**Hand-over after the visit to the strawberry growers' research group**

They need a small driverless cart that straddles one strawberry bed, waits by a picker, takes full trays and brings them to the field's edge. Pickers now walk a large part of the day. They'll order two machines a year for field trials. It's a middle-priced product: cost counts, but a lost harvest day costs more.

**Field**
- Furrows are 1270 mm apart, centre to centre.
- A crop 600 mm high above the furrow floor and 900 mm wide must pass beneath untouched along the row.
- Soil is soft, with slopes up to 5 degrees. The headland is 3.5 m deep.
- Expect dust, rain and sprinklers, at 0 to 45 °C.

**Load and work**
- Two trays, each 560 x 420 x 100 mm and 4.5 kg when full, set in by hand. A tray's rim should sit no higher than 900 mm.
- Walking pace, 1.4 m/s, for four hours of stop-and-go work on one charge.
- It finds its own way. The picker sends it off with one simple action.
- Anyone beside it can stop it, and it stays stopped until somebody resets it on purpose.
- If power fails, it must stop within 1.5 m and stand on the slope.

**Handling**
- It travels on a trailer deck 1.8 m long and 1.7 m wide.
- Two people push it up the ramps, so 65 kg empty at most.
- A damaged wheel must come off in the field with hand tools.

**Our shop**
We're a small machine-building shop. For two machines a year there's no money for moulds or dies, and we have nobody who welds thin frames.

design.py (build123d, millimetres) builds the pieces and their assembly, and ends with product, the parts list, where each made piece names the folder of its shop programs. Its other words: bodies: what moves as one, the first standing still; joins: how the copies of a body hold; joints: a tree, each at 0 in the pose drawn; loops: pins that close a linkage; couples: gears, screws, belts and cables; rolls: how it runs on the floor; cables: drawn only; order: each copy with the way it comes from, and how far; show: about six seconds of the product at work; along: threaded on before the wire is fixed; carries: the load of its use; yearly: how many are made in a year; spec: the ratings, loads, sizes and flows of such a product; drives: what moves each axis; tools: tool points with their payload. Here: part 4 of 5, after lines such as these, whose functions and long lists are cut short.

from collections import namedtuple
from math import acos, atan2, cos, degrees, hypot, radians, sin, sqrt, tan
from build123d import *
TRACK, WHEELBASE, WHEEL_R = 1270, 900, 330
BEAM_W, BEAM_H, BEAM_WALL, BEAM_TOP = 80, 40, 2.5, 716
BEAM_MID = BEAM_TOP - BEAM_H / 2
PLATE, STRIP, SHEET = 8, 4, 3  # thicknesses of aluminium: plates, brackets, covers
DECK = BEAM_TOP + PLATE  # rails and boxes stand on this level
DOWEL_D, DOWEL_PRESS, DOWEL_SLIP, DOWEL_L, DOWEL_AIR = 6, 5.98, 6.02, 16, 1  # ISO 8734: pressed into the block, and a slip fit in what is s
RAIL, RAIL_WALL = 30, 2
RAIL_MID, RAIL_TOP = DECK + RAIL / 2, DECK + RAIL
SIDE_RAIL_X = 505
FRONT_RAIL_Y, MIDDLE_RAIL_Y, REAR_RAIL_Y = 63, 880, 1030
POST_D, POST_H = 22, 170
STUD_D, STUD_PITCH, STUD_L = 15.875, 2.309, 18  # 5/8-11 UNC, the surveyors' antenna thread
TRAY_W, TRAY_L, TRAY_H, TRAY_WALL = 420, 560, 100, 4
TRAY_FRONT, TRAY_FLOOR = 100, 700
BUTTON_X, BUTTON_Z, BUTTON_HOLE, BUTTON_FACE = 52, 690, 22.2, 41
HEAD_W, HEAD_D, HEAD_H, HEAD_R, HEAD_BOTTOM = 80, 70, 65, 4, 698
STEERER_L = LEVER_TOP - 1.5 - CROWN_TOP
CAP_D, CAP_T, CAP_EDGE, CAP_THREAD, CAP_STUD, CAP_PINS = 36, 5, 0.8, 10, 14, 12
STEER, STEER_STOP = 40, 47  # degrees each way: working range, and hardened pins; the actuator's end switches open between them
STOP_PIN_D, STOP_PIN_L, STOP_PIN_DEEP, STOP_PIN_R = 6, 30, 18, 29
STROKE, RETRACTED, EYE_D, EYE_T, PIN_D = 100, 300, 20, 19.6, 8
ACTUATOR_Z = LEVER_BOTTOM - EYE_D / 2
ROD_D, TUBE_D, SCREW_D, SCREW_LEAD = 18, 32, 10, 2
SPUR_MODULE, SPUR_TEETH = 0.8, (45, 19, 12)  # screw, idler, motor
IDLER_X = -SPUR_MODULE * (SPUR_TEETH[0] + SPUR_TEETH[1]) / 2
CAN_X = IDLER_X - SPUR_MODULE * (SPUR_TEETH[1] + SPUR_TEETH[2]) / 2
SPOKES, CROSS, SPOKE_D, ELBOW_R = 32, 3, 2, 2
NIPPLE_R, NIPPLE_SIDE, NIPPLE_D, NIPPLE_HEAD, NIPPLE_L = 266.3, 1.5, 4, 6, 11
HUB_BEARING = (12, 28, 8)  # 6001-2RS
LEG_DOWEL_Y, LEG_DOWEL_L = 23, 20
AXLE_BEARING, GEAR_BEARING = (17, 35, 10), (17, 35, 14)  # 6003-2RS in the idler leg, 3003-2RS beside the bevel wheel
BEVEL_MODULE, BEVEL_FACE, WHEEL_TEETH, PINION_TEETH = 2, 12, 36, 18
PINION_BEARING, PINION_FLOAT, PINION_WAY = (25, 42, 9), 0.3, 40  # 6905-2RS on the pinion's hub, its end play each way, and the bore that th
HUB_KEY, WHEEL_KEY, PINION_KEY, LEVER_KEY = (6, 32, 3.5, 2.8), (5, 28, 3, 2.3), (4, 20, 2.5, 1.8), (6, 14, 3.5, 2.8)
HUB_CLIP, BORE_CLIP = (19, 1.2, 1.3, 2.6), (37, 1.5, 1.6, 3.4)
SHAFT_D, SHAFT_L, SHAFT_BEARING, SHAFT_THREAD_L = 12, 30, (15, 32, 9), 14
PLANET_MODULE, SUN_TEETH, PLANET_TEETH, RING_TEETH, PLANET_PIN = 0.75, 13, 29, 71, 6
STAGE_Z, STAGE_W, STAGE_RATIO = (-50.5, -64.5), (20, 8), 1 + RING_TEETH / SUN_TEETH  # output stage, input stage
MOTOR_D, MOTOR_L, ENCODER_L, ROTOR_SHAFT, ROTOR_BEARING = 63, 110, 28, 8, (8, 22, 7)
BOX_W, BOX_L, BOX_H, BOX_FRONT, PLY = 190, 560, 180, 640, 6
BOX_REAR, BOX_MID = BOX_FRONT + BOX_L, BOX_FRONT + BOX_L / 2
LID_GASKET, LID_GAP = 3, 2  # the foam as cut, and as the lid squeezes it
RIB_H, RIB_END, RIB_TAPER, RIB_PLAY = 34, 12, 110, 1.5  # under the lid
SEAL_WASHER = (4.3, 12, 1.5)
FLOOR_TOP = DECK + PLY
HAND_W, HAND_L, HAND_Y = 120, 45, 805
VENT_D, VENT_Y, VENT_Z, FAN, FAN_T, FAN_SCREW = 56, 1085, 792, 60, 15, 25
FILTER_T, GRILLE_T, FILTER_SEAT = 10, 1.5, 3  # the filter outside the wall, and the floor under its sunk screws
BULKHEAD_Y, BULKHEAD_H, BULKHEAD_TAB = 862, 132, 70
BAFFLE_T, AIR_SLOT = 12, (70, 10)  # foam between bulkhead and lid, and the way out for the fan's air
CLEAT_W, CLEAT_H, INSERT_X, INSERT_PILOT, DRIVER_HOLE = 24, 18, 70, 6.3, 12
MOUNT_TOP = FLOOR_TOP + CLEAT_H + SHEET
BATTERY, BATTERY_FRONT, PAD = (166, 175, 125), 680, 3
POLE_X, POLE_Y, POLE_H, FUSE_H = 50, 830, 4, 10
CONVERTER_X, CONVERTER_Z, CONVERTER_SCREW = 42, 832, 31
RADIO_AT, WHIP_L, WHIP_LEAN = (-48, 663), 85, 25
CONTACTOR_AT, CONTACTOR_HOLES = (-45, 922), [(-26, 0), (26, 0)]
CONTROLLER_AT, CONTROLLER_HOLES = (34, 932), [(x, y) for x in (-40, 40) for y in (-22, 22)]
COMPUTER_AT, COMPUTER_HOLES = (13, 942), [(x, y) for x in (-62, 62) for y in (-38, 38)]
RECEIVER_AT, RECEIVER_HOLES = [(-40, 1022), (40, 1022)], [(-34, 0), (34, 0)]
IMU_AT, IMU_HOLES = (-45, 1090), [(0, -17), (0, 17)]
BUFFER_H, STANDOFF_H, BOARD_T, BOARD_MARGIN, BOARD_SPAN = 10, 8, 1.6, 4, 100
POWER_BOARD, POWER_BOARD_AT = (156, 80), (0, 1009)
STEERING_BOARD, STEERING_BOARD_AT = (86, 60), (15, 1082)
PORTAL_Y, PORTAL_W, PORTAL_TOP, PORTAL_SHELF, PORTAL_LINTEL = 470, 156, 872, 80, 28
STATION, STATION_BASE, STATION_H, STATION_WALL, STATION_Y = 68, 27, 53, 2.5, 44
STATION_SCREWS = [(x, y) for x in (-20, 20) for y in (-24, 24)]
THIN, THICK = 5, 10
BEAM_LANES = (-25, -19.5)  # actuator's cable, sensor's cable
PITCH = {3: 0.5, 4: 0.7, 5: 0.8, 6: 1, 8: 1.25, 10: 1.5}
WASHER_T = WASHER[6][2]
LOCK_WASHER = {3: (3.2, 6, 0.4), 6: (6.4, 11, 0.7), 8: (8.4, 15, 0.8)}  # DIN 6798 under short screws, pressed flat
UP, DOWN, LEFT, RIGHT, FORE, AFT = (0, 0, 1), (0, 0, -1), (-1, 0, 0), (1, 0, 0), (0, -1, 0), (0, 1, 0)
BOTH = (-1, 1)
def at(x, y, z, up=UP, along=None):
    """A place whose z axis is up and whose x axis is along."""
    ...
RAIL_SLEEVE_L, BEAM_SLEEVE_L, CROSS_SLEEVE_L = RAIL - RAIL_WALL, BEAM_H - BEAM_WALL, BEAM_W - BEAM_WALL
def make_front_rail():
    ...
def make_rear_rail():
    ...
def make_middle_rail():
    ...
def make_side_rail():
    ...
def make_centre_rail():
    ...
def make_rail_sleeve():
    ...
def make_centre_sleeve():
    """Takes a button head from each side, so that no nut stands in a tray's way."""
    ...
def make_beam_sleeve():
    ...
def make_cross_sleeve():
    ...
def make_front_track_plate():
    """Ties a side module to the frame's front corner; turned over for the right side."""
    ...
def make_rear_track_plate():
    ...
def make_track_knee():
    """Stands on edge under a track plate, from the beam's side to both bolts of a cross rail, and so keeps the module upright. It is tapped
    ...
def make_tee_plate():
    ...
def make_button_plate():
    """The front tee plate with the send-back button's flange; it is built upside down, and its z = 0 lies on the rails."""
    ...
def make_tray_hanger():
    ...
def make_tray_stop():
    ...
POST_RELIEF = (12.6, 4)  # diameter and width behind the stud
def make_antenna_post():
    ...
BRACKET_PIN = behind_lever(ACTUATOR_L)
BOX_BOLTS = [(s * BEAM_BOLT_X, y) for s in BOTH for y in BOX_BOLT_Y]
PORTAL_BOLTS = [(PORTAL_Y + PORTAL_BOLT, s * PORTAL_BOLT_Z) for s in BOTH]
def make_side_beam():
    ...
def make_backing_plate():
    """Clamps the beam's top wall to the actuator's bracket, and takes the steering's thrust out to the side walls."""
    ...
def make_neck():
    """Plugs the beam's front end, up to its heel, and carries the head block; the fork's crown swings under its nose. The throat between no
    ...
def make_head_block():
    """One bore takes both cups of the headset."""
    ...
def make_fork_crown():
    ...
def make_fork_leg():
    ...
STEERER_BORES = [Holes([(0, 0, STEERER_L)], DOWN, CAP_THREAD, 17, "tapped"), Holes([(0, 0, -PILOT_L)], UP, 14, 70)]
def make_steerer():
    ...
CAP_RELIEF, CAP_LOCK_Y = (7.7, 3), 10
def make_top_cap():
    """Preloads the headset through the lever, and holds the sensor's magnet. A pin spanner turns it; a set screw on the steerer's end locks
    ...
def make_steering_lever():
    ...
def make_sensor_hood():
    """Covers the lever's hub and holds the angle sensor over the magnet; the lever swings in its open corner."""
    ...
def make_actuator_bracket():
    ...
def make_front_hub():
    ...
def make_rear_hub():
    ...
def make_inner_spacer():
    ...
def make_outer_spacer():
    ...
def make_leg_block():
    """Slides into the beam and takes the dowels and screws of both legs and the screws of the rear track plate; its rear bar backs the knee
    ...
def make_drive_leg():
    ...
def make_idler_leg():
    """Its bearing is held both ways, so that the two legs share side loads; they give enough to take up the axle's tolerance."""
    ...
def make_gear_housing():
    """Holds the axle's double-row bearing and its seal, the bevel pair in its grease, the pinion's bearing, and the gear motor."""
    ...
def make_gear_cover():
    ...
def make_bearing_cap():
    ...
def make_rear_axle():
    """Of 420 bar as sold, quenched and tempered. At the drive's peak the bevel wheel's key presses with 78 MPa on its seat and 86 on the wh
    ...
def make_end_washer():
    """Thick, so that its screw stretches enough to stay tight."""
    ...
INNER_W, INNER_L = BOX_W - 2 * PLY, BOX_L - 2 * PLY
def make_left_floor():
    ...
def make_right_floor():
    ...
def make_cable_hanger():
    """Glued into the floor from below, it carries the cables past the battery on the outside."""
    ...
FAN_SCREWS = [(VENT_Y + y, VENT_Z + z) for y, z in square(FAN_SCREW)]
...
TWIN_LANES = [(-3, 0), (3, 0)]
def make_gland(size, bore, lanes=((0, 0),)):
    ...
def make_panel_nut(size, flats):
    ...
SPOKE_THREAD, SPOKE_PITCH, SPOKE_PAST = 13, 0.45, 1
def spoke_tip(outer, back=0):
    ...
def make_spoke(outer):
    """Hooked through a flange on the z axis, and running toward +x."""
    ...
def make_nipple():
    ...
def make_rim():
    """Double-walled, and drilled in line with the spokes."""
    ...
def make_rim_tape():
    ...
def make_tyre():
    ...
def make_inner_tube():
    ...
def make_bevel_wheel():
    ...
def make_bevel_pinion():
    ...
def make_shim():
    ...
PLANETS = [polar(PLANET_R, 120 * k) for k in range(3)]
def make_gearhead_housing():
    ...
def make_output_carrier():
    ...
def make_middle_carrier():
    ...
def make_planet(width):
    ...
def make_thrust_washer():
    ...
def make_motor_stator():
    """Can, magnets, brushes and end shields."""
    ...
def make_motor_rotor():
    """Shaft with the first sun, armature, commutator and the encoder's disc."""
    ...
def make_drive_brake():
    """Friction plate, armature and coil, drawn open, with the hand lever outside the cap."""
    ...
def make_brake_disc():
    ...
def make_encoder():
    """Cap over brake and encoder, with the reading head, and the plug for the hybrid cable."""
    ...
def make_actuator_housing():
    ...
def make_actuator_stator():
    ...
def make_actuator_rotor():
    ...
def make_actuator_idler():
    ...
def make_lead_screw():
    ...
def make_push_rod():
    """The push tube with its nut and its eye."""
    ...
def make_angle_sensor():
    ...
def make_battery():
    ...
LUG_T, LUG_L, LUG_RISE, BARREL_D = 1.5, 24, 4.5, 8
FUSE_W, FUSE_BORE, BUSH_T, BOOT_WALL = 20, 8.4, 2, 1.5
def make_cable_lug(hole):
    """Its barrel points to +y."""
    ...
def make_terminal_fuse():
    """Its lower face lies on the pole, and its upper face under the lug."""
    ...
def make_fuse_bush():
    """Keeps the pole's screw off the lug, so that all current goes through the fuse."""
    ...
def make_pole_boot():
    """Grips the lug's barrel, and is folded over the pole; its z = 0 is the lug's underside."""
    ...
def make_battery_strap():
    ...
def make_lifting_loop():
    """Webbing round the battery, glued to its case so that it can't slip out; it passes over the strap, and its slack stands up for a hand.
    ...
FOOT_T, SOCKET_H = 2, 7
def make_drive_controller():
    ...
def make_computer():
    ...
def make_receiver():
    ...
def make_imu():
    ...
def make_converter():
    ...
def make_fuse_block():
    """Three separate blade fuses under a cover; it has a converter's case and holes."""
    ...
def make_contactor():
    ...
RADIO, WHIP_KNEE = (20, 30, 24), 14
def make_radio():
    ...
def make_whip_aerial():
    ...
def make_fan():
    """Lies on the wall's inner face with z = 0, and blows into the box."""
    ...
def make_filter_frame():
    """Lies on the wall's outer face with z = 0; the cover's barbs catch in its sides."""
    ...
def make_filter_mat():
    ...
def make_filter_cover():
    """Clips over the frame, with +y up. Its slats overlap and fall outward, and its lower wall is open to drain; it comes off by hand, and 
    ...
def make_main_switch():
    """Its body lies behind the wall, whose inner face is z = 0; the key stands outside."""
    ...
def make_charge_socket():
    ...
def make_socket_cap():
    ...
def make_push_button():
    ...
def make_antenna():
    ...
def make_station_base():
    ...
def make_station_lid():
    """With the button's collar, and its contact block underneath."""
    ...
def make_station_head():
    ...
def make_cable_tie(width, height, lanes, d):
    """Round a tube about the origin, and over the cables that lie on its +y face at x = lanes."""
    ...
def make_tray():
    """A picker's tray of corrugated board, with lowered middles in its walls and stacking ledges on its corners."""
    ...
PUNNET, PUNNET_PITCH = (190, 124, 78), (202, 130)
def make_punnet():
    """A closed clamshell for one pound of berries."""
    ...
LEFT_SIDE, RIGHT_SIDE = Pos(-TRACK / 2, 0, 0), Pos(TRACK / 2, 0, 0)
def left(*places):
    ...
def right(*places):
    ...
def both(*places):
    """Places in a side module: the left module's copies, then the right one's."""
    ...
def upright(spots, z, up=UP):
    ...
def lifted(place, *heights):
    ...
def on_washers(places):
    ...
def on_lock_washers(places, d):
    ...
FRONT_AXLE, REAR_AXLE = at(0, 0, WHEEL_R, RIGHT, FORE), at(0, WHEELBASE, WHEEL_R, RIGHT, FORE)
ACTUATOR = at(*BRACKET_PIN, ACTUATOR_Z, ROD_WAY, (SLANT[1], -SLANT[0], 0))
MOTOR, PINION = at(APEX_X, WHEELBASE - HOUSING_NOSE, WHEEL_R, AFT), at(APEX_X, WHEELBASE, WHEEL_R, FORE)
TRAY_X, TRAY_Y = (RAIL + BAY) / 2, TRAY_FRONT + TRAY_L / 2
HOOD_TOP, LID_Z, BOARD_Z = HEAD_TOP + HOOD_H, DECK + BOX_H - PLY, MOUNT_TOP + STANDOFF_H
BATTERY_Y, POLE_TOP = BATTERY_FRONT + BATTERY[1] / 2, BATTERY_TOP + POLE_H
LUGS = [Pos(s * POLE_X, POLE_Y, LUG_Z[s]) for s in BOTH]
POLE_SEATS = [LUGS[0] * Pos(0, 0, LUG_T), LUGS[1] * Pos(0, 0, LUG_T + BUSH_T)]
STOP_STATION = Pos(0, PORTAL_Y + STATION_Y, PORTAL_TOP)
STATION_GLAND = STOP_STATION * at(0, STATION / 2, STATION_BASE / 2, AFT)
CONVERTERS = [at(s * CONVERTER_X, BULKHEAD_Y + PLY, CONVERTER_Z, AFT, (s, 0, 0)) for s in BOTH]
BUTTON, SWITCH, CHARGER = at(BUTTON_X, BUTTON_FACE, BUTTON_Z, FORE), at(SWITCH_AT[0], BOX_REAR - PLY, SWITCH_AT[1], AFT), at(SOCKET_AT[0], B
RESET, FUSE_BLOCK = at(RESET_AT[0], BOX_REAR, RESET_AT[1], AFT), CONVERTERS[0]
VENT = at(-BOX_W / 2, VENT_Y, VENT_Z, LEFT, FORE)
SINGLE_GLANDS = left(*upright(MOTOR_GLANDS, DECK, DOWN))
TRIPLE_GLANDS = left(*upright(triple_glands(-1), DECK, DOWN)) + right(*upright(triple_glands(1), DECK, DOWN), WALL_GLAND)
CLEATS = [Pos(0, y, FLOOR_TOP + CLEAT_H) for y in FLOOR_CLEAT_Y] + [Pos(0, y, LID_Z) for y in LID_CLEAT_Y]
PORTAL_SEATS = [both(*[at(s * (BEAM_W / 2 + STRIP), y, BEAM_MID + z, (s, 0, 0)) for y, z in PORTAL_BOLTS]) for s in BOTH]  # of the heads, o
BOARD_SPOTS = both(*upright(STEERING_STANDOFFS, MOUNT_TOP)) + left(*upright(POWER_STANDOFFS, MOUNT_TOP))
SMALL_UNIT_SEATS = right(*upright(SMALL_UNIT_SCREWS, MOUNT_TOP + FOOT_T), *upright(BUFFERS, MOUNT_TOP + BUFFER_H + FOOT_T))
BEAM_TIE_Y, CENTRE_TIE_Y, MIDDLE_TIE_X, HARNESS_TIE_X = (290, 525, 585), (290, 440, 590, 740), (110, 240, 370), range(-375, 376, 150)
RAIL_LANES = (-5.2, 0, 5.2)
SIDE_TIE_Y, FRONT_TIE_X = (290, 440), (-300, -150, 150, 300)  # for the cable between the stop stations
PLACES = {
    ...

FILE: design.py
    "Cleat": both(*CLEATS),
    "Cleat insert": both(*[cleat * Pos(s * INSERT_X, 0, 0) for cleat in CLEATS for s in BOTH]),
    "Box washer": both(*upright(BOX_BOLTS, FLOOR_TOP)),
    "Box bolt": both(*upright(BOX_BOLTS, FLOOR_TOP + WASHER_T)),
    "Beam washer": both(*upright(BOX_BOLTS, BEAM_TOP - BEAM_H, DOWN)),
    "Box nut": both(*upright(BOX_BOLTS, BEAM_TOP - BEAM_H - WASHER_T, DOWN)),
    "Lid gasket": both(Pos(0, BOX_MID, LID_Z - LID_GASKET)),
    "Lid": both(Pos(0, 0, LID_Z)),
    "Lid rib": both(*[at(x, BOX_MID, LID_Z, RIGHT) for x in (RIB_PLAY - INNER_W / 2, INNER_W / 2 - RIB_PLAY - PLY)]),
    "Grip pocket": both(Pos(0, HAND_Y, LID_Z)),
    "Air baffle": both(at(0, BULKHEAD_Y + (PLY + BAFFLE_T) / 2, LID_Z - BAFFLE_H, FORE)),

    "Lid washer": both(*upright(LID_SCREWS, LID_Z + PLY)),
    "Lid screw": both(*upright(LID_SCREWS, LID_Z + PLY + SEAL_WASHER[2])),
    "Motor gland": SINGLE_GLANDS,
    "Motor gland nut": [gland * Pos(0, 0, -PLY - GLAND_NUT) for gland in SINGLE_GLANDS],
    "Triple gland": TRIPLE_GLANDS,
    "Triple gland nut": [gland * Pos(0, 0, -PLY - GLAND_NUT) for gland in TRIPLE_GLANDS],
    "Filter frame": both(VENT),
    "Filter mat": both(*lifted(VENT, GRILLE_T)),
    "Filter cover": both(VENT),
    "Fan": both(at(-INNER_W / 2, VENT_Y, VENT_Z, RIGHT)),
    "Fan screw": both(*[at(-BOX_W / 2 - FILTER_SEAT, y, z, LEFT) for y, z in FAN_SCREWS]),
    "Fan nut": both(*[at(FAN_T - INNER_W / 2, y, z, RIGHT) for y, z in FAN_SCREWS]),
    # electrics
    "Battery pad": both(Pos(0, BATTERY_Y, FLOOR_TOP)),
    "Battery": both(Pos(0, BATTERY_Y, FLOOR_TOP + PAD)),
    "Battery strap": both(Pos(0, BATTERY_Y, DECK)),
    "Lifting loop": both(Pos(0, BATTERY_Y, FLOOR_TOP + PAD)),
    "Terminal fuse": both(Pos(POLE_X, POLE_Y, POLE_TOP)),
    "Minus lug": both(LUGS[0]),
    "Plus lug": both(LUGS[1]),
    "Fuse bush": both(LUGS[1] * Pos(0, 0, LUG_T)),
    "Pole lock washer": both(*POLE_SEATS),
    "Minus pole screw": on_lock_washers(both(POLE_SEATS[0]), 6),
    "Plus pole screw": on_lock_washers(both(POLE_SEATS[1]), 6),
    "Pole boot": both(*LUGS),
    "Power plate": left(Pos(0, 0, MOUNT_TOP - SHEET)),
    "Computer plate": right(Pos(0, 0, MOUNT_TOP - SHEET)),
    "Mount screw": both(*upright(MOUNT_SCREWS, MOUNT_TOP)),
    "Standoff": BOARD_SPOTS,
    "Steering board": both(Pos(*STEERING_BOARD_AT, BOARD_Z)),
    "Power board": left(Pos(*POWER_BOARD_AT, BOARD_Z)),
    "Board screw": [spot * Pos(0, 0, STANDOFF_H + BOARD_T) for spot in BOARD_SPOTS],
    "Contactor": left(Pos(*CONTACTOR_AT, MOUNT_TOP)),
    "Drive controller": left(Pos(*CONTROLLER_AT, MOUNT_TOP)),
    "Power unit screw": left(*upright(POWER_UNIT_SCREWS, MOUNT_TOP + FOOT_T)),
    "Power unit nut": left(*upright(POWER_UNIT_SCREWS, MOUNT_TOP - SHEET, DOWN)),
    "Main switch": left(SWITCH),
    "Switch nut": left(SWITCH * Pos(0, 0, PLY)),
    "Charge socket": left(CHARGER),
    "Socket nut": left(CHARGER * Pos(0, 0, -PLY - GLAND_NUT)),
    "Socket cap": left(CHARGER),
    "Reset button": left(RESET),
    "Fuse block": left(FUSE_BLOCK),
    "Fuse block screw": left(*[at(x, BULKHEAD_Y, CONVERTER_Z, FORE) for x in CONVERTER_SCREWS[:2]]),
    "Fuse block nut": left(*[at(x, BULKHEAD_Y + PLY + FOOT_T, CONVERTER_Z, AFT) for x in CONVERTER_SCREWS[:2]]),
    "Computer buffer": right(*upright(BUFFERS, MOUNT_TOP)),
    "Computer": right(Pos(*COMPUTER_AT, MOUNT_TOP + BUFFER_H)),
    "Satellite receiver": right(*upright(RECEIVER_AT, MOUNT_TOP)),
    "Inertial unit": right(Pos(*IMU_AT, MOUNT_TOP)),
    "Small unit lock washer": SMALL_UNIT_SEATS,
    "Small unit screw": on_lock_washers(SMALL_UNIT_SEATS, 3),
    "Converter": right(*CONVERTERS),
    "Converter screw": right(*[at(x, BULKHEAD_Y, CONVERTER_Z, FORE) for x in CONVERTER_SCREWS]),
    "Converter nut": right(*[at(x, BULKHEAD_Y + PLY + FOOT_T, CONVERTER_Z, AFT) for x in CONVERTER_SCREWS]),
    "Radio": right(Pos(*RADIO_AT, FLOOR_TOP)),
    "Whip aerial": right(Pos(RADIO_AT[0], RADIO_AT[1] - 9, FLOOR_TOP + RADIO[2])),
    "Stop bracket": both(at(0, PORTAL_Y, BEAM_TOP - BEAM_H, AFT, LEFT)),
    "Cross sleeve": both(*[at(CROSS_SLEEVE_L - BEAM_W / 2, y, BEAM_MID + z, LEFT) for y, z in PORTAL_BOLTS]),
    "Stop bracket washer": PORTAL_SEATS[0] + PORTAL_SEATS[1],
    "Stop bracket bolt": on_washers(PORTAL_SEATS[0]),
    "Stop bracket nut": on_washers(PORTAL_SEATS[1]),
    "Emergency stop base": both(STOP_STATION),
    "Emergency stop lid": both(STOP_STATION),
    "Emergency stop button": both(STOP_STATION),
    "Station screw": both(*[STOP_STATION * Pos(x, y, STATION_WALL) for x, y in STATION_SCREWS]),
    "Station nut": both(*[STOP_STATION * at(x, y, -STRIP, DOWN) for x, y in STATION_SCREWS]),
    "Station gland": right(STATION_GLAND),
    "Twin gland": left(STATION_GLAND),
    "Beam tie": both(*[at(0, y, BEAM_MID, FORE) for y in BEAM_TIE_Y]),
    "Rail tie": [at(0, y, RAIL_MID, FORE) for y in CENTRE_TIE_Y] + [at(x, MIDDLE_RAIL_Y, RAIL_MID, RIGHT) for x in MIDDLE_TIE_X] + [at(BUTTON_X + 4, FRONT_RAIL_Y, RAIL_MID, RIGHT, DOWN)]
    + [at(x, FRONT_RAIL_Y, RAIL_MID, RIGHT, UP) for x in FRONT_TIE_X] + [at(s * SIDE_RAIL_X, y, RAIL_MID, (0, -s, 0), (s, 0, 0)) for y in SIDE_TIE_Y for s in BOTH],
    "Harness tie": [at(x, REAR_RAIL_Y, RAIL_MID, RIGHT, DOWN) for x in HARNESS_TIE_X],
    # load
    "Tray": [Pos(s * TRAY_X, TRAY_Y, TRAY_FLOOR) for s in BOTH],
    "Punnet": [Pos(TRAY_X + i * PUNNET_PITCH[0] / 2, TRAY_Y + (j - 1.5) * PUNNET_PITCH[1], TRAY_FLOOR + TRAY_WALL) for i in BOTH for j in range(4)],
}


def copies(name, piece):
    return [place * piece for place in PLACES[name]]


if __name__ == "__main__":
    assembly = Compound(children=[
        *copies("Side beam", make_side_beam()),  # Side beam
        *copies("Neck", make_neck()),  # Neck
        *copies("Leg block", make_leg_block()),  # Leg block
        *copies("Beam plug", make_tube_plug(BEAM_W, BEAM_H, BEAM_WALL)),  # Beam plug
        *copies("Front track plate", make_front_track_plate()),  # Front track plate
        *copies("Rear track plate", make_rear_track_plate()),  # Rear track plate
        *copies("Plate screw", make_button_screw(6, 25)),  # Plate screw
        *copies("Track knee", make_track_knee()),  # Track knee
        *copies("Knee washer", make_washer(6)),  # Knee washer
        *copies("Knee screw", make_cap_screw(6, 100)),  # Knee screw
        *copies("Front rail", make_front_rail()),  # Front rail
        *copies("Middle rail", make_middle_rail()),  # Middle rail
        *copies("Rear rail", make_rear_rail()),  # Rear rail
        *copies("Side rail", make_side_rail()),  # Side rail
        *copies("Centre rail", make_centre_rail()),  # Centre rail
        *copies("Rail plug", make_tube_plug(RAIL, RAIL, RAIL_WALL)),  # Rail plug
        *copies("Button plate", make_button_plate()),  # Button plate
        *copies("Tee plate", make_tee_plate()),  # Tee plate
        *copies("Rail sleeve", make_rail_sleeve()),  # Rail sleeve
        *copies("Centre sleeve", make_centre_sleeve()),  # Centre sleeve
        *copies("Rail washer", make_large_washer()),  # Rail washer
        *copies("Rail bolt", make_cap_screw(6, 50)),  # Rail bolt
        *copies("Tee bolt", make_cap_screw(6, 45)),  # Tee bolt
        *copies("Rail nut", make_lock_nut(6)),  # Rail nut
        *copies("Tray hanger", make_tray_hanger()),  # Tray hanger
        *copies("Tray stop", make_tray_stop()),  # Tray stop
        *copies("Hanger bolt", make_button_screw(6, 45)),  # Hanger bolt
        *copies("Centre bolt", make_button_screw(6, 16)),  # Centre bolt
        *copies("Hanger washer", make_large_washer()),  # Hanger washer
        *copies("Hanger nut", make_lock_nut(6)),  # Hanger nut
        *copies("Antenna post", make_antenna_post()),  # Antenna post
        *copies("Post lock washer", make_lock_washer(8)),  # Post lock washer
        *copies("Post bolt", make_cap_screw(8, 25)),  # Post bolt
        *copies("Satellite antenna", make_antenna()),  # Satellite antenna
        *copies("Send-back button", make_push_button()),  # Send-back button
        *copies("Button nut", make_panel_nut(22, 26)),  # Button nut
        *copies("Head block", make_head_block()),  # Head block
        *copies("Head dowel", make_dowel_pin(DOWEL_D, DOWEL_L)),  # Head dowel
        *copies("Head screw", make_cap_screw(8, 80)),  # Head screw
        *copies("Steering stop pin", make_dowel_pin(STOP_PIN_D, STOP_PIN_L)),  # Steering stop pin
        *copies("Headset cup", make_headset_cup()),  # Headset cup
        *copies("Headset outer ring", make_headset_outer_ring()),  # Headset outer ring
        *copies("Headset inner ring", make_headset_inner_ring()),  # Headset inner ring
        *copies("Crown race", make_crown_race()),  # Crown race
        *copies("Headset cover", make_headset_cover()),  # Headset cover
        *copies("Fork crown", make_fork_crown()),  # Fork crown
        *copies("Steerer", make_steerer()),  # Steerer
        *copies("Steerer screw", make_cap_screw(6, 16)),  # Steerer screw
        *copies("Fork leg", make_fork_leg()),  # Fork leg
        *copies("Fork dowel", make_dowel_pin(DOWEL_D, DOWEL_L)),  # Fork dowel
        *copies("Fork screw", make_cap_screw(6, 20)),  # Fork screw
        *copies("Lever key", make_key(LEVER_KEY)),  # Lever key
        *copies("Steering lever", make_steering_lever()),  # Steering lever
        *copies("Pinch screw", make_cap_screw(5, 25)),  # Pinch screw
        *copies("Top cap", make_top_cap()),  # Top cap
        *copies("Cap set screw", make_set_screw(4, 6)),  # Cap set screw
        *copies("Sensor magnet", make_magnet()),  # Sensor magnet
        *copies("Sensor hood", make_sensor_hood()),  # Sensor hood
        *copies("Hood screw", make_button_screw(4, 40)),  # Hood screw
        *copies("Steering encoder", make_angle_sensor()),  # Steering encoder
        *copies("Encoder screw", make_tapping_screw()),  # Encoder screw
        *copies("Actuator bracket", make_actuator_bracket()),  # Actuator bracket
        *copies("Backing plate", make_backing_plate()),  # Backing plate
        *copies("Bracket lock washer", make_lock_washer(6)),  # Bracket lock washer
        *copies("Bracket screw", make_cap_screw(6, 25)),  # Bracket screw
        *copies("Bracket pin", make_shoulder_screw(PIN_D, 30)),  # Bracket pin
        *copies("Lever pin", make_shoulder_screw(PIN_D, 25)),  # Lever pin
        *copies("Actuator housing", make_actuator_housing()),  # Actuator housing
        *copies("Actuator stator", make_actuator_stator()),  # Actuator stator
        *copies("Actuator rotor", make_actuator_rotor()),  # Actuator rotor
        *copies("Actuator idler", make_actuator_idler()),  # Actuator idler
        *copies("Actuator lead screw", make_lead_screw()),  # Actuator lead screw
        *copies("Actuator thrust bearing", make_unit_bearing(ROTOR_BEARING)),  # Actuator thrust bearing
        *copies("Actuator rod", make_push_rod()),  # Actuator rod
        *copies("Rim", make_rim()),  # Rim
        *copies("Rim tape", make_rim_tape()),  # Rim tape
        *copies("Inner tube", make_inner_tube()),  # Inner tube
        *copies("Tyre", make_tyre()),  # Tyre
        *copies("Outer spoke", make_spoke(True)),  # Outer spoke
        *copies("Inner spoke", make_spoke(False)),  # Inner spoke
        *copies("Spoke nipple", make_nipple()),  # Spoke nipple
        *copies("Front hub", make_front_hub()),  # Front hub
        *copies("Hub bearing outer ring", make_outer_ring(HUB_BEARING)),  # Hub bearing outer ring
        *copies("Hub bearing inner ring", make_inner_ring(HUB_BEARING)),  # Hub bearing inner ring
        *copies("Inner spacer", make_inner_spacer()),  # Inner spacer
        *copies("Outer spacer", make_outer_spacer()),  # Outer spacer
        *copies("Front axle washer", make_washer(12)),  # Front axle washer
        *copies("Front axle", make_shoulder_screw(12, 120)),  # Front axle
        *copies("Front nut washer", make_washer(10)),  # Front nut washer
        *copies("Front axle nut", make_lock_nut(10)),  # Front axle nut
        *copies("Drive leg", make_drive_leg()),  # Drive leg
        *copies("Idler leg", make_idler_leg()),  # Idler leg
        *copies("Leg dowel", make_dowel_pin(DOWEL_D, LEG_DOWEL_L)),  # Leg dowel
        *copies("Leg screw", make_cap_screw(8, 25)),  # Leg screw
        *copies("Bearing cap", make_bearing_cap()),  # Bearing cap
        *copies("Bearing cap screw", make_cap_screw(5, 16)),  # Bearing cap screw
        *copies("Rear hub", make_rear_hub()),  # Rear hub
        *copies("Rear axle", make_rear_axle()),  # Rear axle
        *copies("Hub key", make_key(HUB_KEY)),  # Hub key
        *copies("Hub circlip", make_circlip(HUB_CLIP)),  # Hub circlip
        *copies("Axle bearing outer ring", make_outer_ring(AXLE_BEARING)),  # Axle bearing outer ring
        *copies("Axle bearing inner ring", make_inner_ring(AXLE_BEARING)),  # Axle bearing inner ring
        *copies("Gear bearing outer ring", make_outer_ring(GEAR_BEARING)),  # Gear bearing outer ring
        *copies("Gear bearing inner ring", make_inner_ring(GEAR_BEARING)),  # Gear bearing inner ring
        *copies("Gear housing", make_gear_housing()),  # Gear housing
        *copies("Housing screw", make_cap_screw(6, 20)),  # Housing screw
        *copies("Bore circlip", make_circlip(BORE_CLIP, in_bore=True)),  # Bore circlip
        *copies("Shaft seal", make_shaft_seal()),  # Shaft seal
        *copies("Mesh shim", make_shim()),  # Mesh shim
        *copies("Wheel key", make_key(WHEEL_KEY)),  # Wheel key
        *copies("Bevel wheel", make_bevel_wheel()),  # Bevel wheel
        *copies("End washer", make_end_washer()),  # End washer
        *copies("End screw", make_cap_screw(6, 20)),  # End screw
        *copies("Cover O-ring", make_cover_o_ring()),  # Cover O-ring
        *copies("Gear cover", make_gear_cover()),  # Gear cover
        *copies("Cover screw", make_cap_screw(5, 16)),  # Cover screw
        *copies("Bevel pinion", make_bevel_pinion()),  # Bevel pinion
        *copies("Pinion key", make_key(PINION_KEY)),  # Pinion key
        *copies("Pinion washer", make_pinion_washer()),  # Pinion washer
        *copies("Pinion screw", make_cap_screw(4, 16)),  # Pinion screw
        *copies("Pinion bearing outer ring", make_outer_ring(PINION_BEARING)),  # Pinion bearing outer ring
        *copies("Pinion bearing inner ring", make_inner_ring(PINION_BEARING)),  # Pinion bearing inner ring
        *copies("Gearhead housing", make_gearhead_housing()),  # Gearhead housing
        *copies("Gearhead bearing", make_unit_bearing(SHAFT_BEARING)),  # Gearhead bearing
        *copies("Output carrier", make_output_carrier()),  # Output carrier
        *copies("Middle carrier", make_middle_carrier()),  # Middle carrier
        *copies("Output planet", make_planet(STAGE_W[0])),  # Output planet
        *copies("Input planet", make_planet(STAGE_W[1])),  # Input planet
        *copies("Thrust washer", make_thrust_washer()),  # Thrust washer
        *copies("Drive motor stator", make_motor_stator()),  # Drive motor stator
        *copies("Drive motor bearing", make_unit_bearing(ROTOR_BEARING)),  # Drive motor bearing
        *copies("Drive motor rotor", make_motor_rotor()),  # Drive motor rotor
        *copies("Drive brake", make_drive_brake()),  # Drive brake
        *copies("Brake disc", make_brake_disc()),  # Brake disc
        *copies("Drive encoder", make_encoder()),  # Drive encoder
        *copies("Motor screw", make_cap_screw(5, 16)),  # Motor screw
        *copies("Beam sleeve", make_beam_sleeve()),  # Beam sleeve
        *copies("Box packer", make_box_packer()),  # Box packer
        *copies("Left floor", make_left_floor()),  # Left floor
        *copies("Right floor", make_right_floor()),  # Right floor
        *copies("Plain wall", make_plain_wall()),  # Plain wall
        *copies("Left vent wall", make_left_vent_wall()),  # Left vent wall
        *copies("Right vent wall", make_right_vent_wall()),  # Right vent wall
        *copies("Front wall", make_front_wall()),  # Front wall
        *copies("Switch wall", make_switch_wall()),  # Switch wall
        *copies("Back wall", make_back_wall()),  # Back wall
        *copies("Bulkhead", make_bulkhead()),  # Bulkhead
        *copies("Cable hanger", make_cable_hanger()),  # Cable hanger
        *copies("Cleat", make_cleat()),  # Cleat
        *copies("Cleat insert", make_wood_insert()),  # Cleat insert
        *copies("Box washer", make_large_washer()),  # Box washer
        *copies("Box bolt", make_cap_screw(6, 65)),  # Box bolt
        *copies("Beam washer", make_washer(6)),  # Beam washer
        *copies("Box nut", make_lock_nut(6)),  # Box nut
        *copies("Lid gasket", make_lid_gasket()),  # Lid gasket
        *copies("Lid", make_lid()),  # Lid
        *copies("Lid rib", make_lid_rib()),  # Lid rib
        *copies("Grip pocket", make_grip_pocket()),  # Grip pocket
        *copies("Air baffle", make_air_baffle()),  # Air baffle
        *copies("Lid washer", make_sealing_washer()),  # Lid washer
        *copies("Lid screw", make_button_screw(4, 16)),  # Lid screw
        *copies("Motor gland", make_gland(16, THICK + 0.2)),  # Motor gland
        *copies("Motor gland nut", make_panel_nut(16, 19)),  # Motor gland nut
        *copies("Triple gland", make_gland(20, THIN + 0.2, TRIPLE_LANES)),  # Triple gland
        *copies("Triple gland nut", make_panel_nut(20, 24)),  # Triple gland nut
        *copies("Filter frame", make_filter_frame()),  # Filter frame
        *copies("Filter mat", make_filter_mat()),  # Filter mat
        *copies("Filter cover", make_filter_cover()),  # Filter cover
        *copies("Fan", make_fan()),  # Fan
        *copies("Fan screw", make_button_screw(4, 30)),  # Fan screw
        *copies("Fan nut", make_lock_nut(4)),  # Fan nut
        *copies("Battery pad", make_battery_pad()),  # Battery pad
        *copies("Battery", make_battery()),  # Battery
        *copies("Battery strap", make_battery_strap()),  # Battery strap
        *copies("Lifting loop", make_lifting_loop()),  # Lifting loop
        *copies("Terminal fuse", make_terminal_fuse()),  # Terminal fuse
        *copies("Minus lug", make_cable_lug(6.4)),  # Minus lug
        *copies("Plus lug", make_cable_lug(FUSE_BORE)),  # Plus lug
        *copies("Fuse bush", make_fuse_bush()),  # Fuse bush
        *copies("Pole lock washer", make_lock_washer(6)),  # Pole lock washer
        *copies("Minus pole screw", make_button_screw(6, 12)),  # Minus pole screw
        *copies("Plus pole screw", make_button_screw(6, 25)),  # Plus pole screw
        *copies("Pole boot", make_pole_boot()),  # Pole boot
        *copies("Power plate", make_power_plate()),  # Power plate
        *copies("Computer plate", make_computer_plate()),  # Computer plate
        *copies("Mount screw", make_button_screw(4, 12)),  # Mount screw
        *copies("Standoff", make_standoff()),  # Standoff
        *copies("Steering board", make_steering_board()),  # Steering board
        *copies("Power board", make_power_board()),  # Power board
        *copies("Board screw", make_button_screw(3, 6)),  # Board screw
        *copies("Contactor", make_contactor()),  # Contactor
        *copies("Drive controller", make_drive_controller()),  # Drive controller
        *copies("Power unit screw", make_button_screw(4, 12)),  # Power unit screw
        *copies("Power unit nut", make_lock_nut(4)),  # Power unit nut
        *copies("Main switch", make_main_switch()),  # Main switch
        *copies("Switch nut", make_panel_nut(22, 26)),  # Switch nut
        *copies("Charge socket", make_charge_socket()),  # Charge socket
        *copies("Socket nut", make_panel_nut(16, 19)),  # Socket nut
        *copies("Socket cap", make_socket_cap()),  # Socket cap
        *copies("Reset button", make_push_button()),  # Reset button
        *copies("Fuse block", make_fuse_block()),  # Fuse block
        *copies("Fuse block screw", make_button_screw(4, 16)),  # Fuse block screw
        *copies("Fuse block nut", make_lock_nut(4)),  # Fuse block nut
        *copies("Computer buffer", make_buffer()),  # Computer buffer
        *copies("Computer", make_computer()),  # Computer
        *copies("Satellite receiver", make_receiver()),  # Satellite receiver
        *copies("Inertial unit", make_imu()),  # Inertial unit
        *copies("Small unit lock washer", make_lock_washer(3)),  # Small unit lock washer
        *copies("Small unit screw", make_button_screw(3, 6)),  # Small unit screw
        *copies("Converter", make_converter()),  # Converter
        *copies("Converter screw", make_button_screw(4, 16)),  # Converter screw
        *copies("Converter nut", make_lock_nut(4)),  # Converter nut
        *copies("Radio", make_radio()),  # Radio
        *copies("Whip aerial", make_whip_aerial()),  # Whip aerial
        *copies("Stop bracket", make_stop_bracket()),  # Stop bracket
        *copies("Cross sleeve", make_cross_sleeve()),  # Cross sleeve
        *copies("Stop bracket washer", make_washer(6)),  # Stop bracket washer
        *copies("Stop bracket bolt", make_cap_screw(6, 100)),  # Stop bracket bolt
        *copies("Stop bracket nut", make_lock_nut(6)),  # Stop bracket nut
        *copies("Emergency stop base", make_station_base()),  # Emergency stop base
        *copies("Emergency stop lid", make_station_lid()),  # Emergency stop lid
        *copies("Emergency stop button", make_station_head()),  # Emergency stop button
        *copies("Station screw", make_button_screw(4, 16)),  # Station screw
        *copies("Station nut", make_lock_nut(4)),  # Station nut
        *copies("Station gland", make_gland(20, THIN + 0.2)),  # Station gland
        *copies("Twin gland", make_gland(20, THIN + 0.2, TWIN_LANES)),  # Twin gland
        *copies("Beam tie", make_cable_tie(BEAM_W, BEAM_H, BEAM_LANES, THIN)),  # Beam tie
        *copies("Rail tie", make_cable_tie(RAIL, RAIL, RAIL_LANES, THIN)),  # Rail tie
        *copies("Harness tie", make_cable_tie(RAIL, RAIL, (-9.9, 7), THICK + 0.4)),  # Harness tie
        *copies("Tray", make_tray()),  # Tray
        *copies("Punnet", make_punnet()),  # Punnet
    ])


# ================================================================ Pieces

AL_6061, AL_6063, AL_7075, AL_5052 = "aluminium 6061-T6", "aluminium 6063-T6", "aluminium 7075-T6", "aluminium 5052-H32"
STAINLESS, BEARING_STEEL, GEAR_STEEL = "stainless steel 303", "bearing steel 100Cr6", "case-hardening steel 16MnCr5"
GEAR_MOTOR = ("planetary gear motor 24 V 200 W, 4000 rpm, gearbox 41.8:1, 17 N m rated and 25 peak, suppressed, IP54, encoder 500 lines, "
              "spring-applied brake 0.4 N m with hand release")
LINEAR_ACTUATOR = "electric linear actuator 24 V 45 W, 400 N, 35 mm/s, stroke 100, gearbox and self-locking lead screw Tr10x2, end switches, suppressed, IP65"
HEADSET_BEARING = "angular contact ball bearing 30.15 x 41 x 6.5, 45 degree seat, sealed, for headsets"
PINION_BALL_BEARING = "deep groove ball bearing 6905-2RS, 25 x 42 x 9"
FAN_FILTER = "outdoor filter for a 60 mm fan: grille frame, washable open-cell mat and clip-on louvred cover"
DOUBLE_BEARING = "double-row angular contact ball bearing 3003-2RS, 17 x 35 x 14"
EMERGENCY_STOP = "emergency stop button in a case 68 x 68 with one M20 entry, 40 mm head, 2 NC, IP65"
RADIO_MODEM = "radio modem 2.4 GHz, USB, 5 V, sealed, with swivel aerial"


def made(material, finish="aluminium", **more):
    return {"material": material, "finish": finish, **more}


def plywood():
    return made("plywood", "#e6cd96 varnish")


def standard(name):
    return {"bought": name, "finish": "stainless steel"}


def bought(name, material, finish, grams, **more):
    return {"bought": name, "material": material, "finish": finish, "grams": grams, **more}


def thread(male, d, start, end, pitch=None):
    """Between two points, or two heights on the z axis."""
    start, end = ((0, 0, p) if isinstance(p, (int, float)) else tuple(p) for p in (start, end))
    return {"male": male, "d": d, "pitch": pitch or PITCH[d], "from": start, "to": end}


def key(size):
    return bought(f"parallel key DIN6885 A {size[0]} x {size[0]} x {size[1]}", "steel C45", "steel", round(size[0] ** 2 * size[1] * 0.0072, 1))


def circlip(name, grams):
    return bought(name, "stainless spring steel 301", "stainless steel", grams, flexible=True)


def large_washer():
    return bought("large washer ISO 7093 M6", "stainless steel 304", "stainless steel", 3)


def lock_washer(d, grams):
    return bought(f"serrated lock washer DIN 6798 A {LOCK_WASHER[d][0]}", "stainless spring steel 301", "stainless steel", grams)


def shoulder_screw(d, length, grams):
    size, reach = SHOULDER_SCREW[d][:2]
    return bought(f"shoulder screw {d} x {length}, M{size}, ISO 7379, stainless", "stainless steel 304", "stainless steel", grams, threads=[thread(True, size, 0, -reach)])


def dowel_pin(d, length):
    return bought(f"dowel pin ISO 8734 {d} m6 x {length}, hardened and ground", "stainless steel 420", "stainless steel", round(d**2 * length * 0.0061, 1))


def push_button(finish):
    return bought("panel push button 22 mm, momentary, IP67, 5 A", STAINLESS, finish, 30, threads=[thread(True, 22, 0, -16, 1)])


def spoke(outer):
    threads = [thread(True, SPOKE_D, spoke_tip(outer), spoke_tip(outer, SPOKE_THREAD), SPOKE_PITCH)]
    return bought("bicycle spoke 2.0 x 259, J-bend", "stainless steel 304", "stainless steel", 6.6, flexible=True, threads=threads)


def gland(size, clamps):
    return bought(f"cable gland M{size}x1.5, long thread, {clamps}", "PA6", "dark grey plastic", size / 2, threads=[thread(True, size, 0, -GLAND_THREAD, 1.5)])


def panel_nut(size, pitch):
    return bought(f"hex lock nut M{size}x{pitch}", "brass C360", "nickel", round(size**2 / 95, 1), threads=[thread(False, size, 0, GLAND_NUT, pitch)])


def cable_tie(length, finish):
    return bought(f"cable tie 4.8 x {length}, nylon, UV-stable", "PA6", finish, 2, flexible=True)


PIECES = {
    "Side beam": made(AL_6063),
    "Neck": made(AL_6061),
    "Leg block": made(AL_6061),
    "Beam plug": bought("ribbed tube end plug 80 x 40", "LDPE", "black plastic", 14),
    "Front track plate": made(AL_6061),
    "Rear track plate": made(AL_6061),
    "Plate screw": standard("ISO7380 M6x25"),
    "Track knee": made(AL_6061),
    "Knee washer": standard("ISO7089 M6"),
    "Knee screw": standard("ISO4762 M6x100"),
    "Front rail": made(AL_6063),
    "Middle rail": made(AL_6063),
    "Rear rail": made(AL_6063),
    "Side rail": made(AL_6063),
    "Centre rail": made(AL_6063),
    "Rail plug": bought("ribbed tube end plug 30 x 30", "LDPE", "light grey plastic", 4),
    "Button plate": made(AL_5052),
    "Tee plate": made(AL_5052),
    "Rail sleeve": made(AL_6063),
    "Centre sleeve": made(AL_6061),
    "Rail washer": large_washer(),
    "Rail bolt": standard("ISO4762 M6x50"),
    "Tee bolt": standard("ISO4762 M6x45"),
    "Rail nut": standard("ISO7040 M6"),
    "Tray hanger": made(AL_5052),
    "Tray stop": made(AL_6063),
    "Hanger bolt": standard("ISO7380 M6x45"),
    "Centre bolt": standard("ISO7380 M6x16"),
    "Hanger washer": large_washer(),
    "Hanger nut": standard("ISO7040 M6"),
    "Antenna post": made(AL_6061, threads=[thread(True, STUD_D, POST_H + POST_RELIEF[1], POST_H + STUD_L, STUD_PITCH)]),
    "Post lock washer": lock_washer(8, 0.8),
    "Post bolt": standard("ISO4762 M8x25"),
    "Satellite antenna": bought("GNSS survey antenna, L1 and L2, 152 mm, 5/8-11 mount, TNC", "ASA", "white plastic", 375, threads=[thread(False, STUD_D, 0, STUD_L + 2, STUD_PITCH)]),
    "Send-back button": push_button("#7a1f1f plastic"),
    "Button nut": panel_nut(22, 1),
    "Head block": made(AL_6061),
    "Head dowel": dowel_pin(DOWEL_D, DOWEL_L),
    "Head screw": standard("ISO4762 M8x80"),
    "Steering stop pin": dowel_pin(STOP_PIN_D, STOP_PIN_L),
    "Headset cup": bought("bicycle headset cup ZS44", AL_6061, "aluminium", 18),
    "Headset outer ring": bought(HEADSET_BEARING, BEARING_STEEL, "steel", 14),
    "Headset inner ring": bought(HEADSET_BEARING, BEARING_STEEL, "steel", 9),
    "Crown race": bought("bicycle headset crown race 30, 45 degree cone", "stainless steel 420", "stainless steel", 8),
    "Headset cover": bought("bicycle headset cover with centring ring, 28.6", AL_6061, "aluminium", 8),
    "Fork crown": made(AL_6061),
    "Steerer": made(AL_7075, threads=[thread(False, CAP_THREAD, STEERER_L, STEERER_L - STEERER_BORES[0].depth)]),
    "Steerer screw": standard("ISO4762 M6x16"),
    "Fork leg": made(AL_6061),
    "Fork dowel": dowel_pin(DOWEL_D, DOWEL_L),
    "Fork screw": standard("ISO4762 M6x20"),
    "Lever key": key(LEVER_KEY),
    "Steering lever": made(AL_6061),
    "Pinch screw": standard("ISO4762 M5x25"),
    "Top cap": made(AL_6061, threads=[thread(True, CAP_THREAD, -CAP_RELIEF[1], -CAP_STUD)]),
    "Cap set screw": standard("ISO4026 M4x6"),
    "Sensor magnet": bought("neodymium disc magnet 6 x 3, N35, magnetised across its diameter", "neodymium magnet", "nickel", 0.6),
    "Sensor hood": made("ASA", "#b4b8bc plastic"),
    "Hood screw": standard("ISO7380 M4x40"),
    "Steering encoder": bought("magnetic angle encoder, absolute 14 bit, 5 V, potted IP67", "PBT-GF30", "light grey plastic", 15),
    "Encoder screw": standard("TAPPING 2.9x9.5"),
    "Actuator bracket": made(AL_6061),
    "Backing plate": made(AL_6061),
    "Bracket lock washer": lock_washer(6, 0.35),
    "Bracket screw": standard("ISO4762 M6x25"),
    "Bracket pin": shoulder_screw(PIN_D, 30, 19),
    "Lever pin": shoulder_screw(PIN_D, 25, 17),
    "Actuator housing": bought(LINEAR_ACTUATOR, AL_6063, "aluminium", 380),
    "Actuator stator": bought(LINEAR_ACTUATOR, "steel DC01", "zinc steel", 220),
    "Actuator rotor": bought(LINEAR_ACTUATOR, "copper", "copper", 130),
    "Actuator idler": bought(LINEAR_ACTUATOR, "sintered steel", "steel", 10),
    "Actuator lead screw": bought(LINEAR_ACTUATOR, "steel C45", "steel", 190),
    "Actuator thrust bearing": bought(LINEAR_ACTUATOR, BEARING_STEEL, "steel", 12),

    "Actuator rod": bought(LINEAR_ACTUATOR, "stainless steel 304", "chrome", 150),
    "Rim": bought("bicycle rim ETRTO 559 x 20, double wall, 32 holes", AL_6061, "aluminium", 520),
    "Rim tape": bought("rim tape 12 mm, cotton, self-adhesive", "fabric", "white fabric", 15),
    "Inner tube": bought("inner tube 47-559, car valve", "rubber", "black rubber", 170),
    "Tyre": bought("bicycle tyre 47-559", "rubber", "#5a4b3e rubber", 650),
    "Outer spoke": spoke(True),
    "Inner spoke": spoke(False),
    "Spoke nipple": bought("spoke nipple 2.0 x 14", "brass C360", "nickel", 1, threads=[thread(False, SPOKE_D, 2.5, -NIPPLE_L, SPOKE_PITCH)]),
    "Front hub": made(AL_6061),
    "Hub bearing outer ring": standard("BEARING 6001, 2RS"),
    "Hub bearing inner ring": standard("BEARING 6001, 2RS"),
    "Inner spacer": made(AL_6061),
    "Outer spacer": made(AL_6061),
    "Front axle washer": standard("ISO7089 M12"),
    "Front axle": shoulder_screw(12, 120, 130),
    "Front nut washer": standard("ISO7089 M10"),
    "Front axle nut": standard("ISO7040 M10"),
    "Drive leg": made(AL_6061),
    "Idler leg": made(AL_6061),
    "Leg dowel": dowel_pin(DOWEL_D, LEG_DOWEL_L),
    "Leg screw": standard("ISO4762 M8x25"),
    "Bearing cap": made(AL_6061),
    "Bearing cap screw": standard("ISO4762 M5x16"),
    "Rear hub": made(AL_6061),
    "Rear axle": made("stainless steel 420", "stainless steel"),
    "Hub key": key(HUB_KEY),
    "Hub circlip": circlip("shaft circlip DIN 471 20 x 1.2", 1.5),
    "Axle bearing outer ring": standard("BEARING 6003, 2RS"),
    "Axle bearing inner ring": standard("BEARING 6003, 2RS"),
    "Gear bearing outer ring": bought(DOUBLE_BEARING, BEARING_STEEL, "steel", 39),
    "Gear bearing inner ring": bought(DOUBLE_BEARING, BEARING_STEEL, "steel", 16),
    "Gear housing": made(AL_6061, "grey aluminium"),
    "Housing screw": standard("ISO4762 M6x20"),
    "Bore circlip": circlip("bore circlip DIN 472 35 x 1.5", 4),
    "Shaft seal": bought("rotary shaft seal 20 x 35 x 7, type AS, nbr", "rubber NBR", "black rubber", 10),
    "Mesh shim": bought("shim ring DIN 988 17 x 24 x 1", "spring steel", "steel", 2),
    "Wheel key": key(WHEEL_KEY),
    "Bevel wheel": bought("bevel gear module 2, 36 teeth, case hardened, hub 31 long, bore 17 with keyway", GEAR_STEEL, "blackened steel", 305),
    "End washer": made(AL_6061),
    "End screw": standard("ISO4762 M6x20"),
    "Cover O-ring": bought("O-ring 90 x 2, NBR 70", "rubber NBR", "black rubber", 1.1),
    "Gear cover": made(AL_5052, "grey aluminium"),
    "Cover screw": standard("ISO4762 M5x16"),
    "Bevel pinion": bought("bevel gear module 2, 18 teeth, case hardened, bore 12 with keyway, hub ground to 25 k6", GEAR_STEEL, "blackened steel", 115),
    "Pinion key": key(PINION_KEY),
    "Pinion washer": bought("penny washer M4, 16 x 1.2", "stainless steel 304", "stainless steel", 1.8),
    "Pinion screw": standard("ISO4762 M4x16"),
    "Pinion bearing outer ring": bought(PINION_BALL_BEARING, BEARING_STEEL, "steel", 28),
    "Pinion bearing inner ring": bought(PINION_BALL_BEARING, BEARING_STEEL, "steel", 14),
    "Gearhead housing": bought(GEAR_MOTOR, GEAR_STEEL, "#6a6e72 paint", 580),
    "Gearhead bearing": bought(GEAR_MOTOR, BEARING_STEEL, "steel", 30),
    "Output carrier": bought(GEAR_MOTOR, GEAR_STEEL, "steel", 125, threads=[thread(False, 4, SHAFT_L, SHAFT_L - SHAFT_THREAD_L)]),
    "Middle carrier": bought(GEAR_MOTOR, GEAR_STEEL, "steel", 78),
    "Output planet": bought(GEAR_MOTOR, GEAR_STEEL, "blackened steel", 52),
    "Input planet": bought(GEAR_MOTOR, GEAR_STEEL, "blackened steel", 21),
    "Thrust washer": bought(GEAR_MOTOR, "spring steel", "blackened steel", 16),
    "Drive motor stator": bought(GEAR_MOTOR, "steel DC01", "#55595d paint", 850),
    "Drive motor bearing": bought(GEAR_MOTOR, BEARING_STEEL, "steel", 12),
    "Drive motor rotor": bought(GEAR_MOTOR, "copper", "copper", 580),
    "Drive brake": bought(GEAR_MOTOR, "steel DC01", "zinc steel", 185),
    "Brake disc": bought(GEAR_MOTOR, "phenolic laminate", "brown plastic", 13),
    "Drive encoder": bought(GEAR_MOTOR, "PA6-GF30", "#55595d plastic", 68),
    "Motor screw": standard("ISO4762 M5x16"),
    "Beam sleeve": made(AL_6063),
    "Box packer": made(AL_6061),
    "Left floor": plywood(),
    "Right floor": plywood(),
    "Plain wall": plywood(),
    "Left vent wall": plywood(),
    "Right vent wall": plywood(),
    "Front wall": plywood(),
    "Switch wall": plywood(),
    "Back wall": plywood(),
    "Bulkhead": plywood(),
    "Cable hanger": plywood(),
    "Cleat": plywood(),
    "Cleat insert": bought("screw-in nut for wood, M4 inside, 8 x 10, flush", "zinc", "zinc", 1.8, threads=[thread(False, 4, -10, -3), thread(True, 8, 0, -10, -2.5)]),
    "Box washer": large_washer(),
    "Box bolt": standard("ISO4762 M6x65"),
    "Beam washer": standard("ISO7089 M6"),
    "Box nut": standard("ISO7040 M6"),
    "Lid gasket": made("foam", "#d8c9a3 foam"),
    "Lid": plywood(),
    "Lid rib": plywood(),
    "Grip pocket": made("ASA", "black plastic"),
    "Air baffle": made("foam", "black foam"),
    "Lid washer": bought("washer 4.3 x 12, stainless, with a bonded EPDM face", "stainless steel 304", "stainless steel", 0.8),
    "Lid screw": standard("ISO7380 M4x16"),
    "Motor gland": gland(16, "for one cable of 5 to 10 mm"),
    "Motor gland nut": panel_nut(16, 1.5),
    "Triple gland": gland(20, "for three cables of 5 mm"),
    "Triple gland nut": panel_nut(20, 1.5),
    "Filter frame": bought(FAN_FILTER, "PBT-GF30", "black plastic", 12),
    "Filter mat": bought(FAN_FILTER, "foam", "black foam", 0.7),
    "Filter cover": bought(FAN_FILTER, "ASA", "black plastic", 11),
    "Fan": bought("axial fan 60 x 60 x 15, 24 V 2 W, 28 m3/h", "PBT-GF30", "black plastic", 45),
    "Fan screw": standard("ISO7380 M4x30"),
    "Fan nut": standard("ISO10511 M4"),
    "Battery pad": made("foam", "black foam"),
    "Battery": bought("LiFePO4 battery 12.8 V 24 Ah, for series use, with protection circuit and thermistor", "ABS", "#5c1f30 plastic", 3000,
                          threads=[thread(False, 6, (s * POLE_X, POLE_Y - BATTERY_Y, BATTERY[2] + POLE_H), (s * POLE_X, POLE_Y - BATTERY_Y, BATTERY[2] - 10)) for s in BOTH]),
    "Battery strap": bought("lashing strap 25 mm with cam buckle", "fabric", "black fabric", 40),
    "Lifting loop": bought("webbing loop 20 mm, sewn", "fabric", "black fabric", 10),
    "Terminal fuse": bought("battery terminal fuse 40 A, 58 V", "PBT-GF30 V0", "green plastic", 14),
    "Minus lug": bought("crimp ring terminal M6, 4 to 6 mm2", "copper", "tin", 3),
    "Plus lug": bought("crimp ring terminal M8, 4 to 6 mm2", "copper", "tin", 3),
    "Fuse bush": bought("insulating shoulder bush for an M6 screw, 8.2 x 10", "PPS-GF40", "black plastic", 0.8),
    "Pole lock washer": lock_washer(6, 0.35),
    "Minus pole screw": standard("ISO7380 M6x12"),
    "Plus pole screw": standard("ISO7380 M6x25"),
    "Pole boot": bought("battery terminal boot", "rubber EPDM", "black rubber", 4),
    "Power plate": made(AL_5052),
    "Computer plate": made(AL_5052),
    "Mount screw": standard("ISO7380 M4x12"),
    "Standoff": bought("hexagon standoff M3 x 8, male-female", "brass C360", "nickel", 1.6, threads=[thread(True, 3, 0, -6), thread(False, 3, STANDOFF_H, STANDOFF_H - 6)]),
    "Steering board": made("FR4", "green"),
    "Power board": made("FR4", "green"),
    "Board screw": standard("ISO7380 M3x6"),
    "Contactor": bought("DC contactor 50 A, coil 24 V 4 W", "PBT-GF30 V0", "black plastic", 130),
    "Drive controller": bought("two-channel DC motor controller 10 to 40 V, 2 x 20 A, encoder inputs, open-drain brake output, RS-485", AL_6063, "blue aluminium", 130),
    "Power unit screw": standard("ISO7380 M4x12"),
    "Power unit nut": standard("ISO10511 M4"),
    "Main switch": bought("battery main switch 100 A, 48 V", "PA6-GF30 V0", "red plastic", 90, threads=[thread(True, 22, 0, PLY + 8, 1)]),
    "Switch nut": panel_nut(22, 1),
    "Charge socket": bought("circular panel socket 16 mm, 3 poles with recessed contacts, 10 A, keyed", "zinc", "nickel", 12, threads=[thread(True, 16, 0, -GLAND_THREAD, 1.5)]),
    "Socket nut": panel_nut(16, 1.5),
    "Socket cap": bought("dust cap for a 16 mm panel socket", "rubber EPDM", "black rubber", 1.5),
    "Reset button": push_button("blue plastic"),
    "Fuse block": bought("fuse block, three separate ways, 32 V, with blade fuses of 10 A, 10 A and 7.5 A", "PBT-GF30 V0", "black plastic", 60),
    "Fuse block screw": standard("ISO7380 M4x16"),
    "Fuse block nut": standard("ISO10511 M4"),
    "Computer buffer": bought("rubber buffer 8 x 10, M3 male-female", "rubber NR", "black rubber", 2, threads=[thread(True, 3, 0, -6), thread(False, 3, BUFFER_H, BUFFER_H - 5)]),
    "Computer": bought("mini computer 12 V 25 W, with USB, RS-485 and digital lines", AL_6063, "dark grey aluminium", 550),
    "Satellite receiver": bought("RTK GNSS receiver 12 V 3 W", AL_6063, "orange aluminium", 70),
    "Inertial unit": bought("inertial measurement unit, USB, 5 V", AL_6061, "red aluminium", 18),
    "Small unit lock washer": lock_washer(3, 0.06),
    "Small unit screw": standard("ISO7380 M3x6"),
    "Converter": bought("DC converter 24 V to 12 V, 5 A", "aluminium A380", "aluminium", 75),
    "Converter screw": standard("ISO7380 M4x16"),
    "Converter nut": standard("ISO10511 M4"),
    "Radio": bought(RADIO_MODEM, "ABS", "black plastic", 18),
    "Whip aerial": bought(RADIO_MODEM, "ASA", "white plastic", 10),
    "Stop bracket": made(AL_5052),
    "Cross sleeve": made(AL_6063),
    "Stop bracket washer": standard("ISO7089 M6"),
    "Stop bracket bolt": standard("ISO4762 M6x100"),
    "Stop bracket nut": standard("ISO7040 M6"),
    "Emergency stop base": bought(EMERGENCY_STOP, "ABS", "black plastic", 60,
                                      threads=[thread(False, 20, (0, STATION / 2, STATION_BASE / 2), (0, STATION / 2 - STATION_WALL, STATION_BASE / 2), 1.5)]),
    "Emergency stop lid": bought(EMERGENCY_STOP, "ABS", "yellow plastic", 75),
    "Emergency stop button": bought(EMERGENCY_STOP, "PA6", "red plastic", 14),
    "Station screw": standard("ISO7380 M4x16"),
    "Station nut": standard("ISO10511 M4"),
    "Station gland": gland(20, "for one cable of 5 to 9 mm"),
    "Twin gland": gland(20, "for two cables of 5 mm"),
    "Beam tie": cable_tie(300, "light grey plastic"),
    "Rail tie": cable_tie(200, "dark grey plastic"),
    "Harness tie": cable_tie(200, "light grey plastic"),
    "Tray": bought("strawberry tray of corrugated board, 560 x 420", "card", "#b9794a card", 380, prop=True),
    "Punnet": bought("strawberry clamshell, 1 lb", "PET", "#ece2e2 plastic", 40, prop=True),
}
for name, entry in PIECES.items():
    if "bought" not in entry:
        entry["folder"] = name.lower().replace(" ", "_")


# ================================================================ Bodies, joints and drives

SIDES = {"left": -1, "right": 1}
SIDE_PLACE = {"left": LEFT_SIDE, "right": RIGHT_SIDE}
WHEEL_PIECES = ("Rim", "Rim tape", "Inner tube", "Tyre", "Outer spoke", "Inner spoke", "Spoke nipple")
GEAR_MOTOR_PIECES, ACTUATOR_PIECES = ([name for name, entry in PIECES.items() if entry.get("bought") == unit] for unit in (GEAR_MOTOR, LINEAR_ACTUATOR))


def every(*names):
    return [f"{name}-{k + 1}" for name in names for k in range(len(PLACES[name]))]


def place_of(copy):
    name, number = copy.rsplit("-", 1)
    return PLACES[name][int(number) - 1]


def on(side, *names):
    """The copies in one side module."""
    return [copy for copy in every(*names) if place_of(copy).position.X * SIDES[side] > 0]


def one(side, name):
    return on(side, name)[0]


def in_wheel(side, end, *names):
    return [copy for copy in on(side, *names) if (place_of(copy).position.Y < WHEELBASE / 2) == (end == "front")]


def point(place, *local):
    return [round(v, 3) for v in (place * Pos(*(local or (0, 0, 0)))).position]


def axis(place):
    return [round(v, 5) for v in place.z_axis.direction]


def module_bodies(side):
    bodies = {
        "fork": on(side, "Fork crown", "Steerer", "Steerer screw", "Crown race", "Fork leg", "Fork dowel", "Fork screw", "Lever key", "Steering lever", "Pinch screw", "Top cap", "Cap set screw", "Sensor magnet", "Headset inner ring",
                   "Headset cover", "Lever pin", "Hub bearing inner ring", "Inner spacer", "Outer spacer", "Front axle washer", "Front axle", "Front nut washer", "Front axle nut"),
        "front wheel": on(side, "Front hub", "Hub bearing outer ring") + in_wheel(side, "front", *WHEEL_PIECES),
        "rear wheel": on(side, "Rear hub", "Rear axle", "Hub key", "Hub circlip", "Axle bearing inner ring", "Gear bearing inner ring", "Mesh shim", "Wheel key", "Bevel wheel", "End washer", "End screw")
        + in_wheel(side, "rear", *WHEEL_PIECES),
        "pinion": on(side, "Output carrier", "Bevel pinion", "Pinion key", "Pinion washer", "Pinion screw", "Pinion bearing inner ring"),
        "middle carrier": on(side, "Middle carrier"),
        "drive rotor": on(side, "Drive motor rotor", "Brake disc"),
        **{f"planet {k + 1}": [copy] for k, copy in enumerate(on(side, "Output planet", "Input planet"))},
        "actuator": on(side, "Actuator housing", "Actuator stator", "Actuator thrust bearing"),
        "rod": on(side, "Actuator rod"),
        "lead screw": on(side, "Actuator lead screw"),
        "idler": on(side, "Actuator idler"),
        "steering rotor": on(side, "Actuator rotor"),
    }
    return {f"{side} {name}": copies for name, copies in bodies.items()}


def planet_carrier(k):
    """The body and the piece that carry a gear motor's k-th planet."""
    return ("pinion", "Output carrier") if k < len(PLANETS) else ("middle carrier", "Middle carrier")


def module_joints(side):
    def joint(name, base, moves, place, kind="hinge", **more):
        place = SIDE_PLACE[side] * place
        return {"name": f"{side} {name}", "type": kind, "on": base if base == "frame" else f"{side} {base}", "moves": f"{side} {moves}", "at": point(place), "axis": axis(place), **more}

    return [
        joint("steering", "frame", "fork", Pos(0, 0, HEAD_BOTTOM), range=[-STEER, STEER]),
        joint("front axle", "fork", "front wheel", FRONT_AXLE),
        joint("drive", "frame", "rear wheel", REAR_AXLE),
        joint("gearhead output", "frame", "pinion", MOTOR),
        joint("gearhead middle", "frame", "middle carrier", MOTOR),
        joint("drive motor", "frame", "drive rotor", MOTOR),
        *[joint(f"planet pin {k + 1}", planet_carrier(k)[0], f"planet {k + 1}", MOTOR * Pos(x, y, z)) for k, (z, (x, y)) in enumerate((z, spot) for z in STAGE_Z for spot in PLANETS)],
        joint("actuator swing", "frame", "actuator", Pos(*BRACKET_PIN, ACTUATOR_Z)),
        joint("stroke", "actuator", "rod", ACTUATOR, "slide", range=[-STROKE / 2, STROKE / 2]),
        joint("screw", "actuator", "lead screw", ACTUATOR),
        joint("idler pin", "actuator", "idler", ACTUATOR * Pos(IDLER_X, 0, 0)),
        joint("steering motor", "actuator", "steering rotor", ACTUATOR * Pos(CAN_X, 0, 0)),
    ]


def module_couples(side):
    def couple(follows, drive, ratio, follower, driver, **more):
        return {"follows": f"{side} {follows}", "drive": f"{side} {drive}", "ratio": ratio, "between": [follower, driver], **more}

    piece = lambda name: one(side, name)
    return [
        couple("gearhead output", "drive", WHEEL_TEETH / PINION_TEETH, piece("Bevel pinion"), piece("Bevel wheel")),
        couple("gearhead middle", "gearhead output", STAGE_RATIO, piece("Middle carrier"), piece("Output carrier"), unit=True),
        couple("drive motor", "gearhead middle", STAGE_RATIO, piece("Drive motor rotor"), piece("Middle carrier"), unit=True),
        *[couple(f"planet pin {k + 1}", "gearhead output" if k < len(PLANETS) else "gearhead middle", -RING_TEETH / PLANET_TEETH, copy, piece(planet_carrier(k)[1]), unit=True)
          for k, copy in enumerate(on(side, "Output planet", "Input planet"))],
        couple("screw", "stroke", -360 / SCREW_LEAD, piece("Actuator lead screw"), piece("Actuator rod"), unit=True),
        couple("idler pin", "screw", -SPUR_TEETH[0] / SPUR_TEETH[1], piece("Actuator idler"), piece("Actuator lead screw"), unit=True),
        couple("steering motor", "idler pin", -SPUR_TEETH[1] / SPUR_TEETH[2], piece("Actuator rotor"), piece("Actuator idler"), unit=True),
    ]
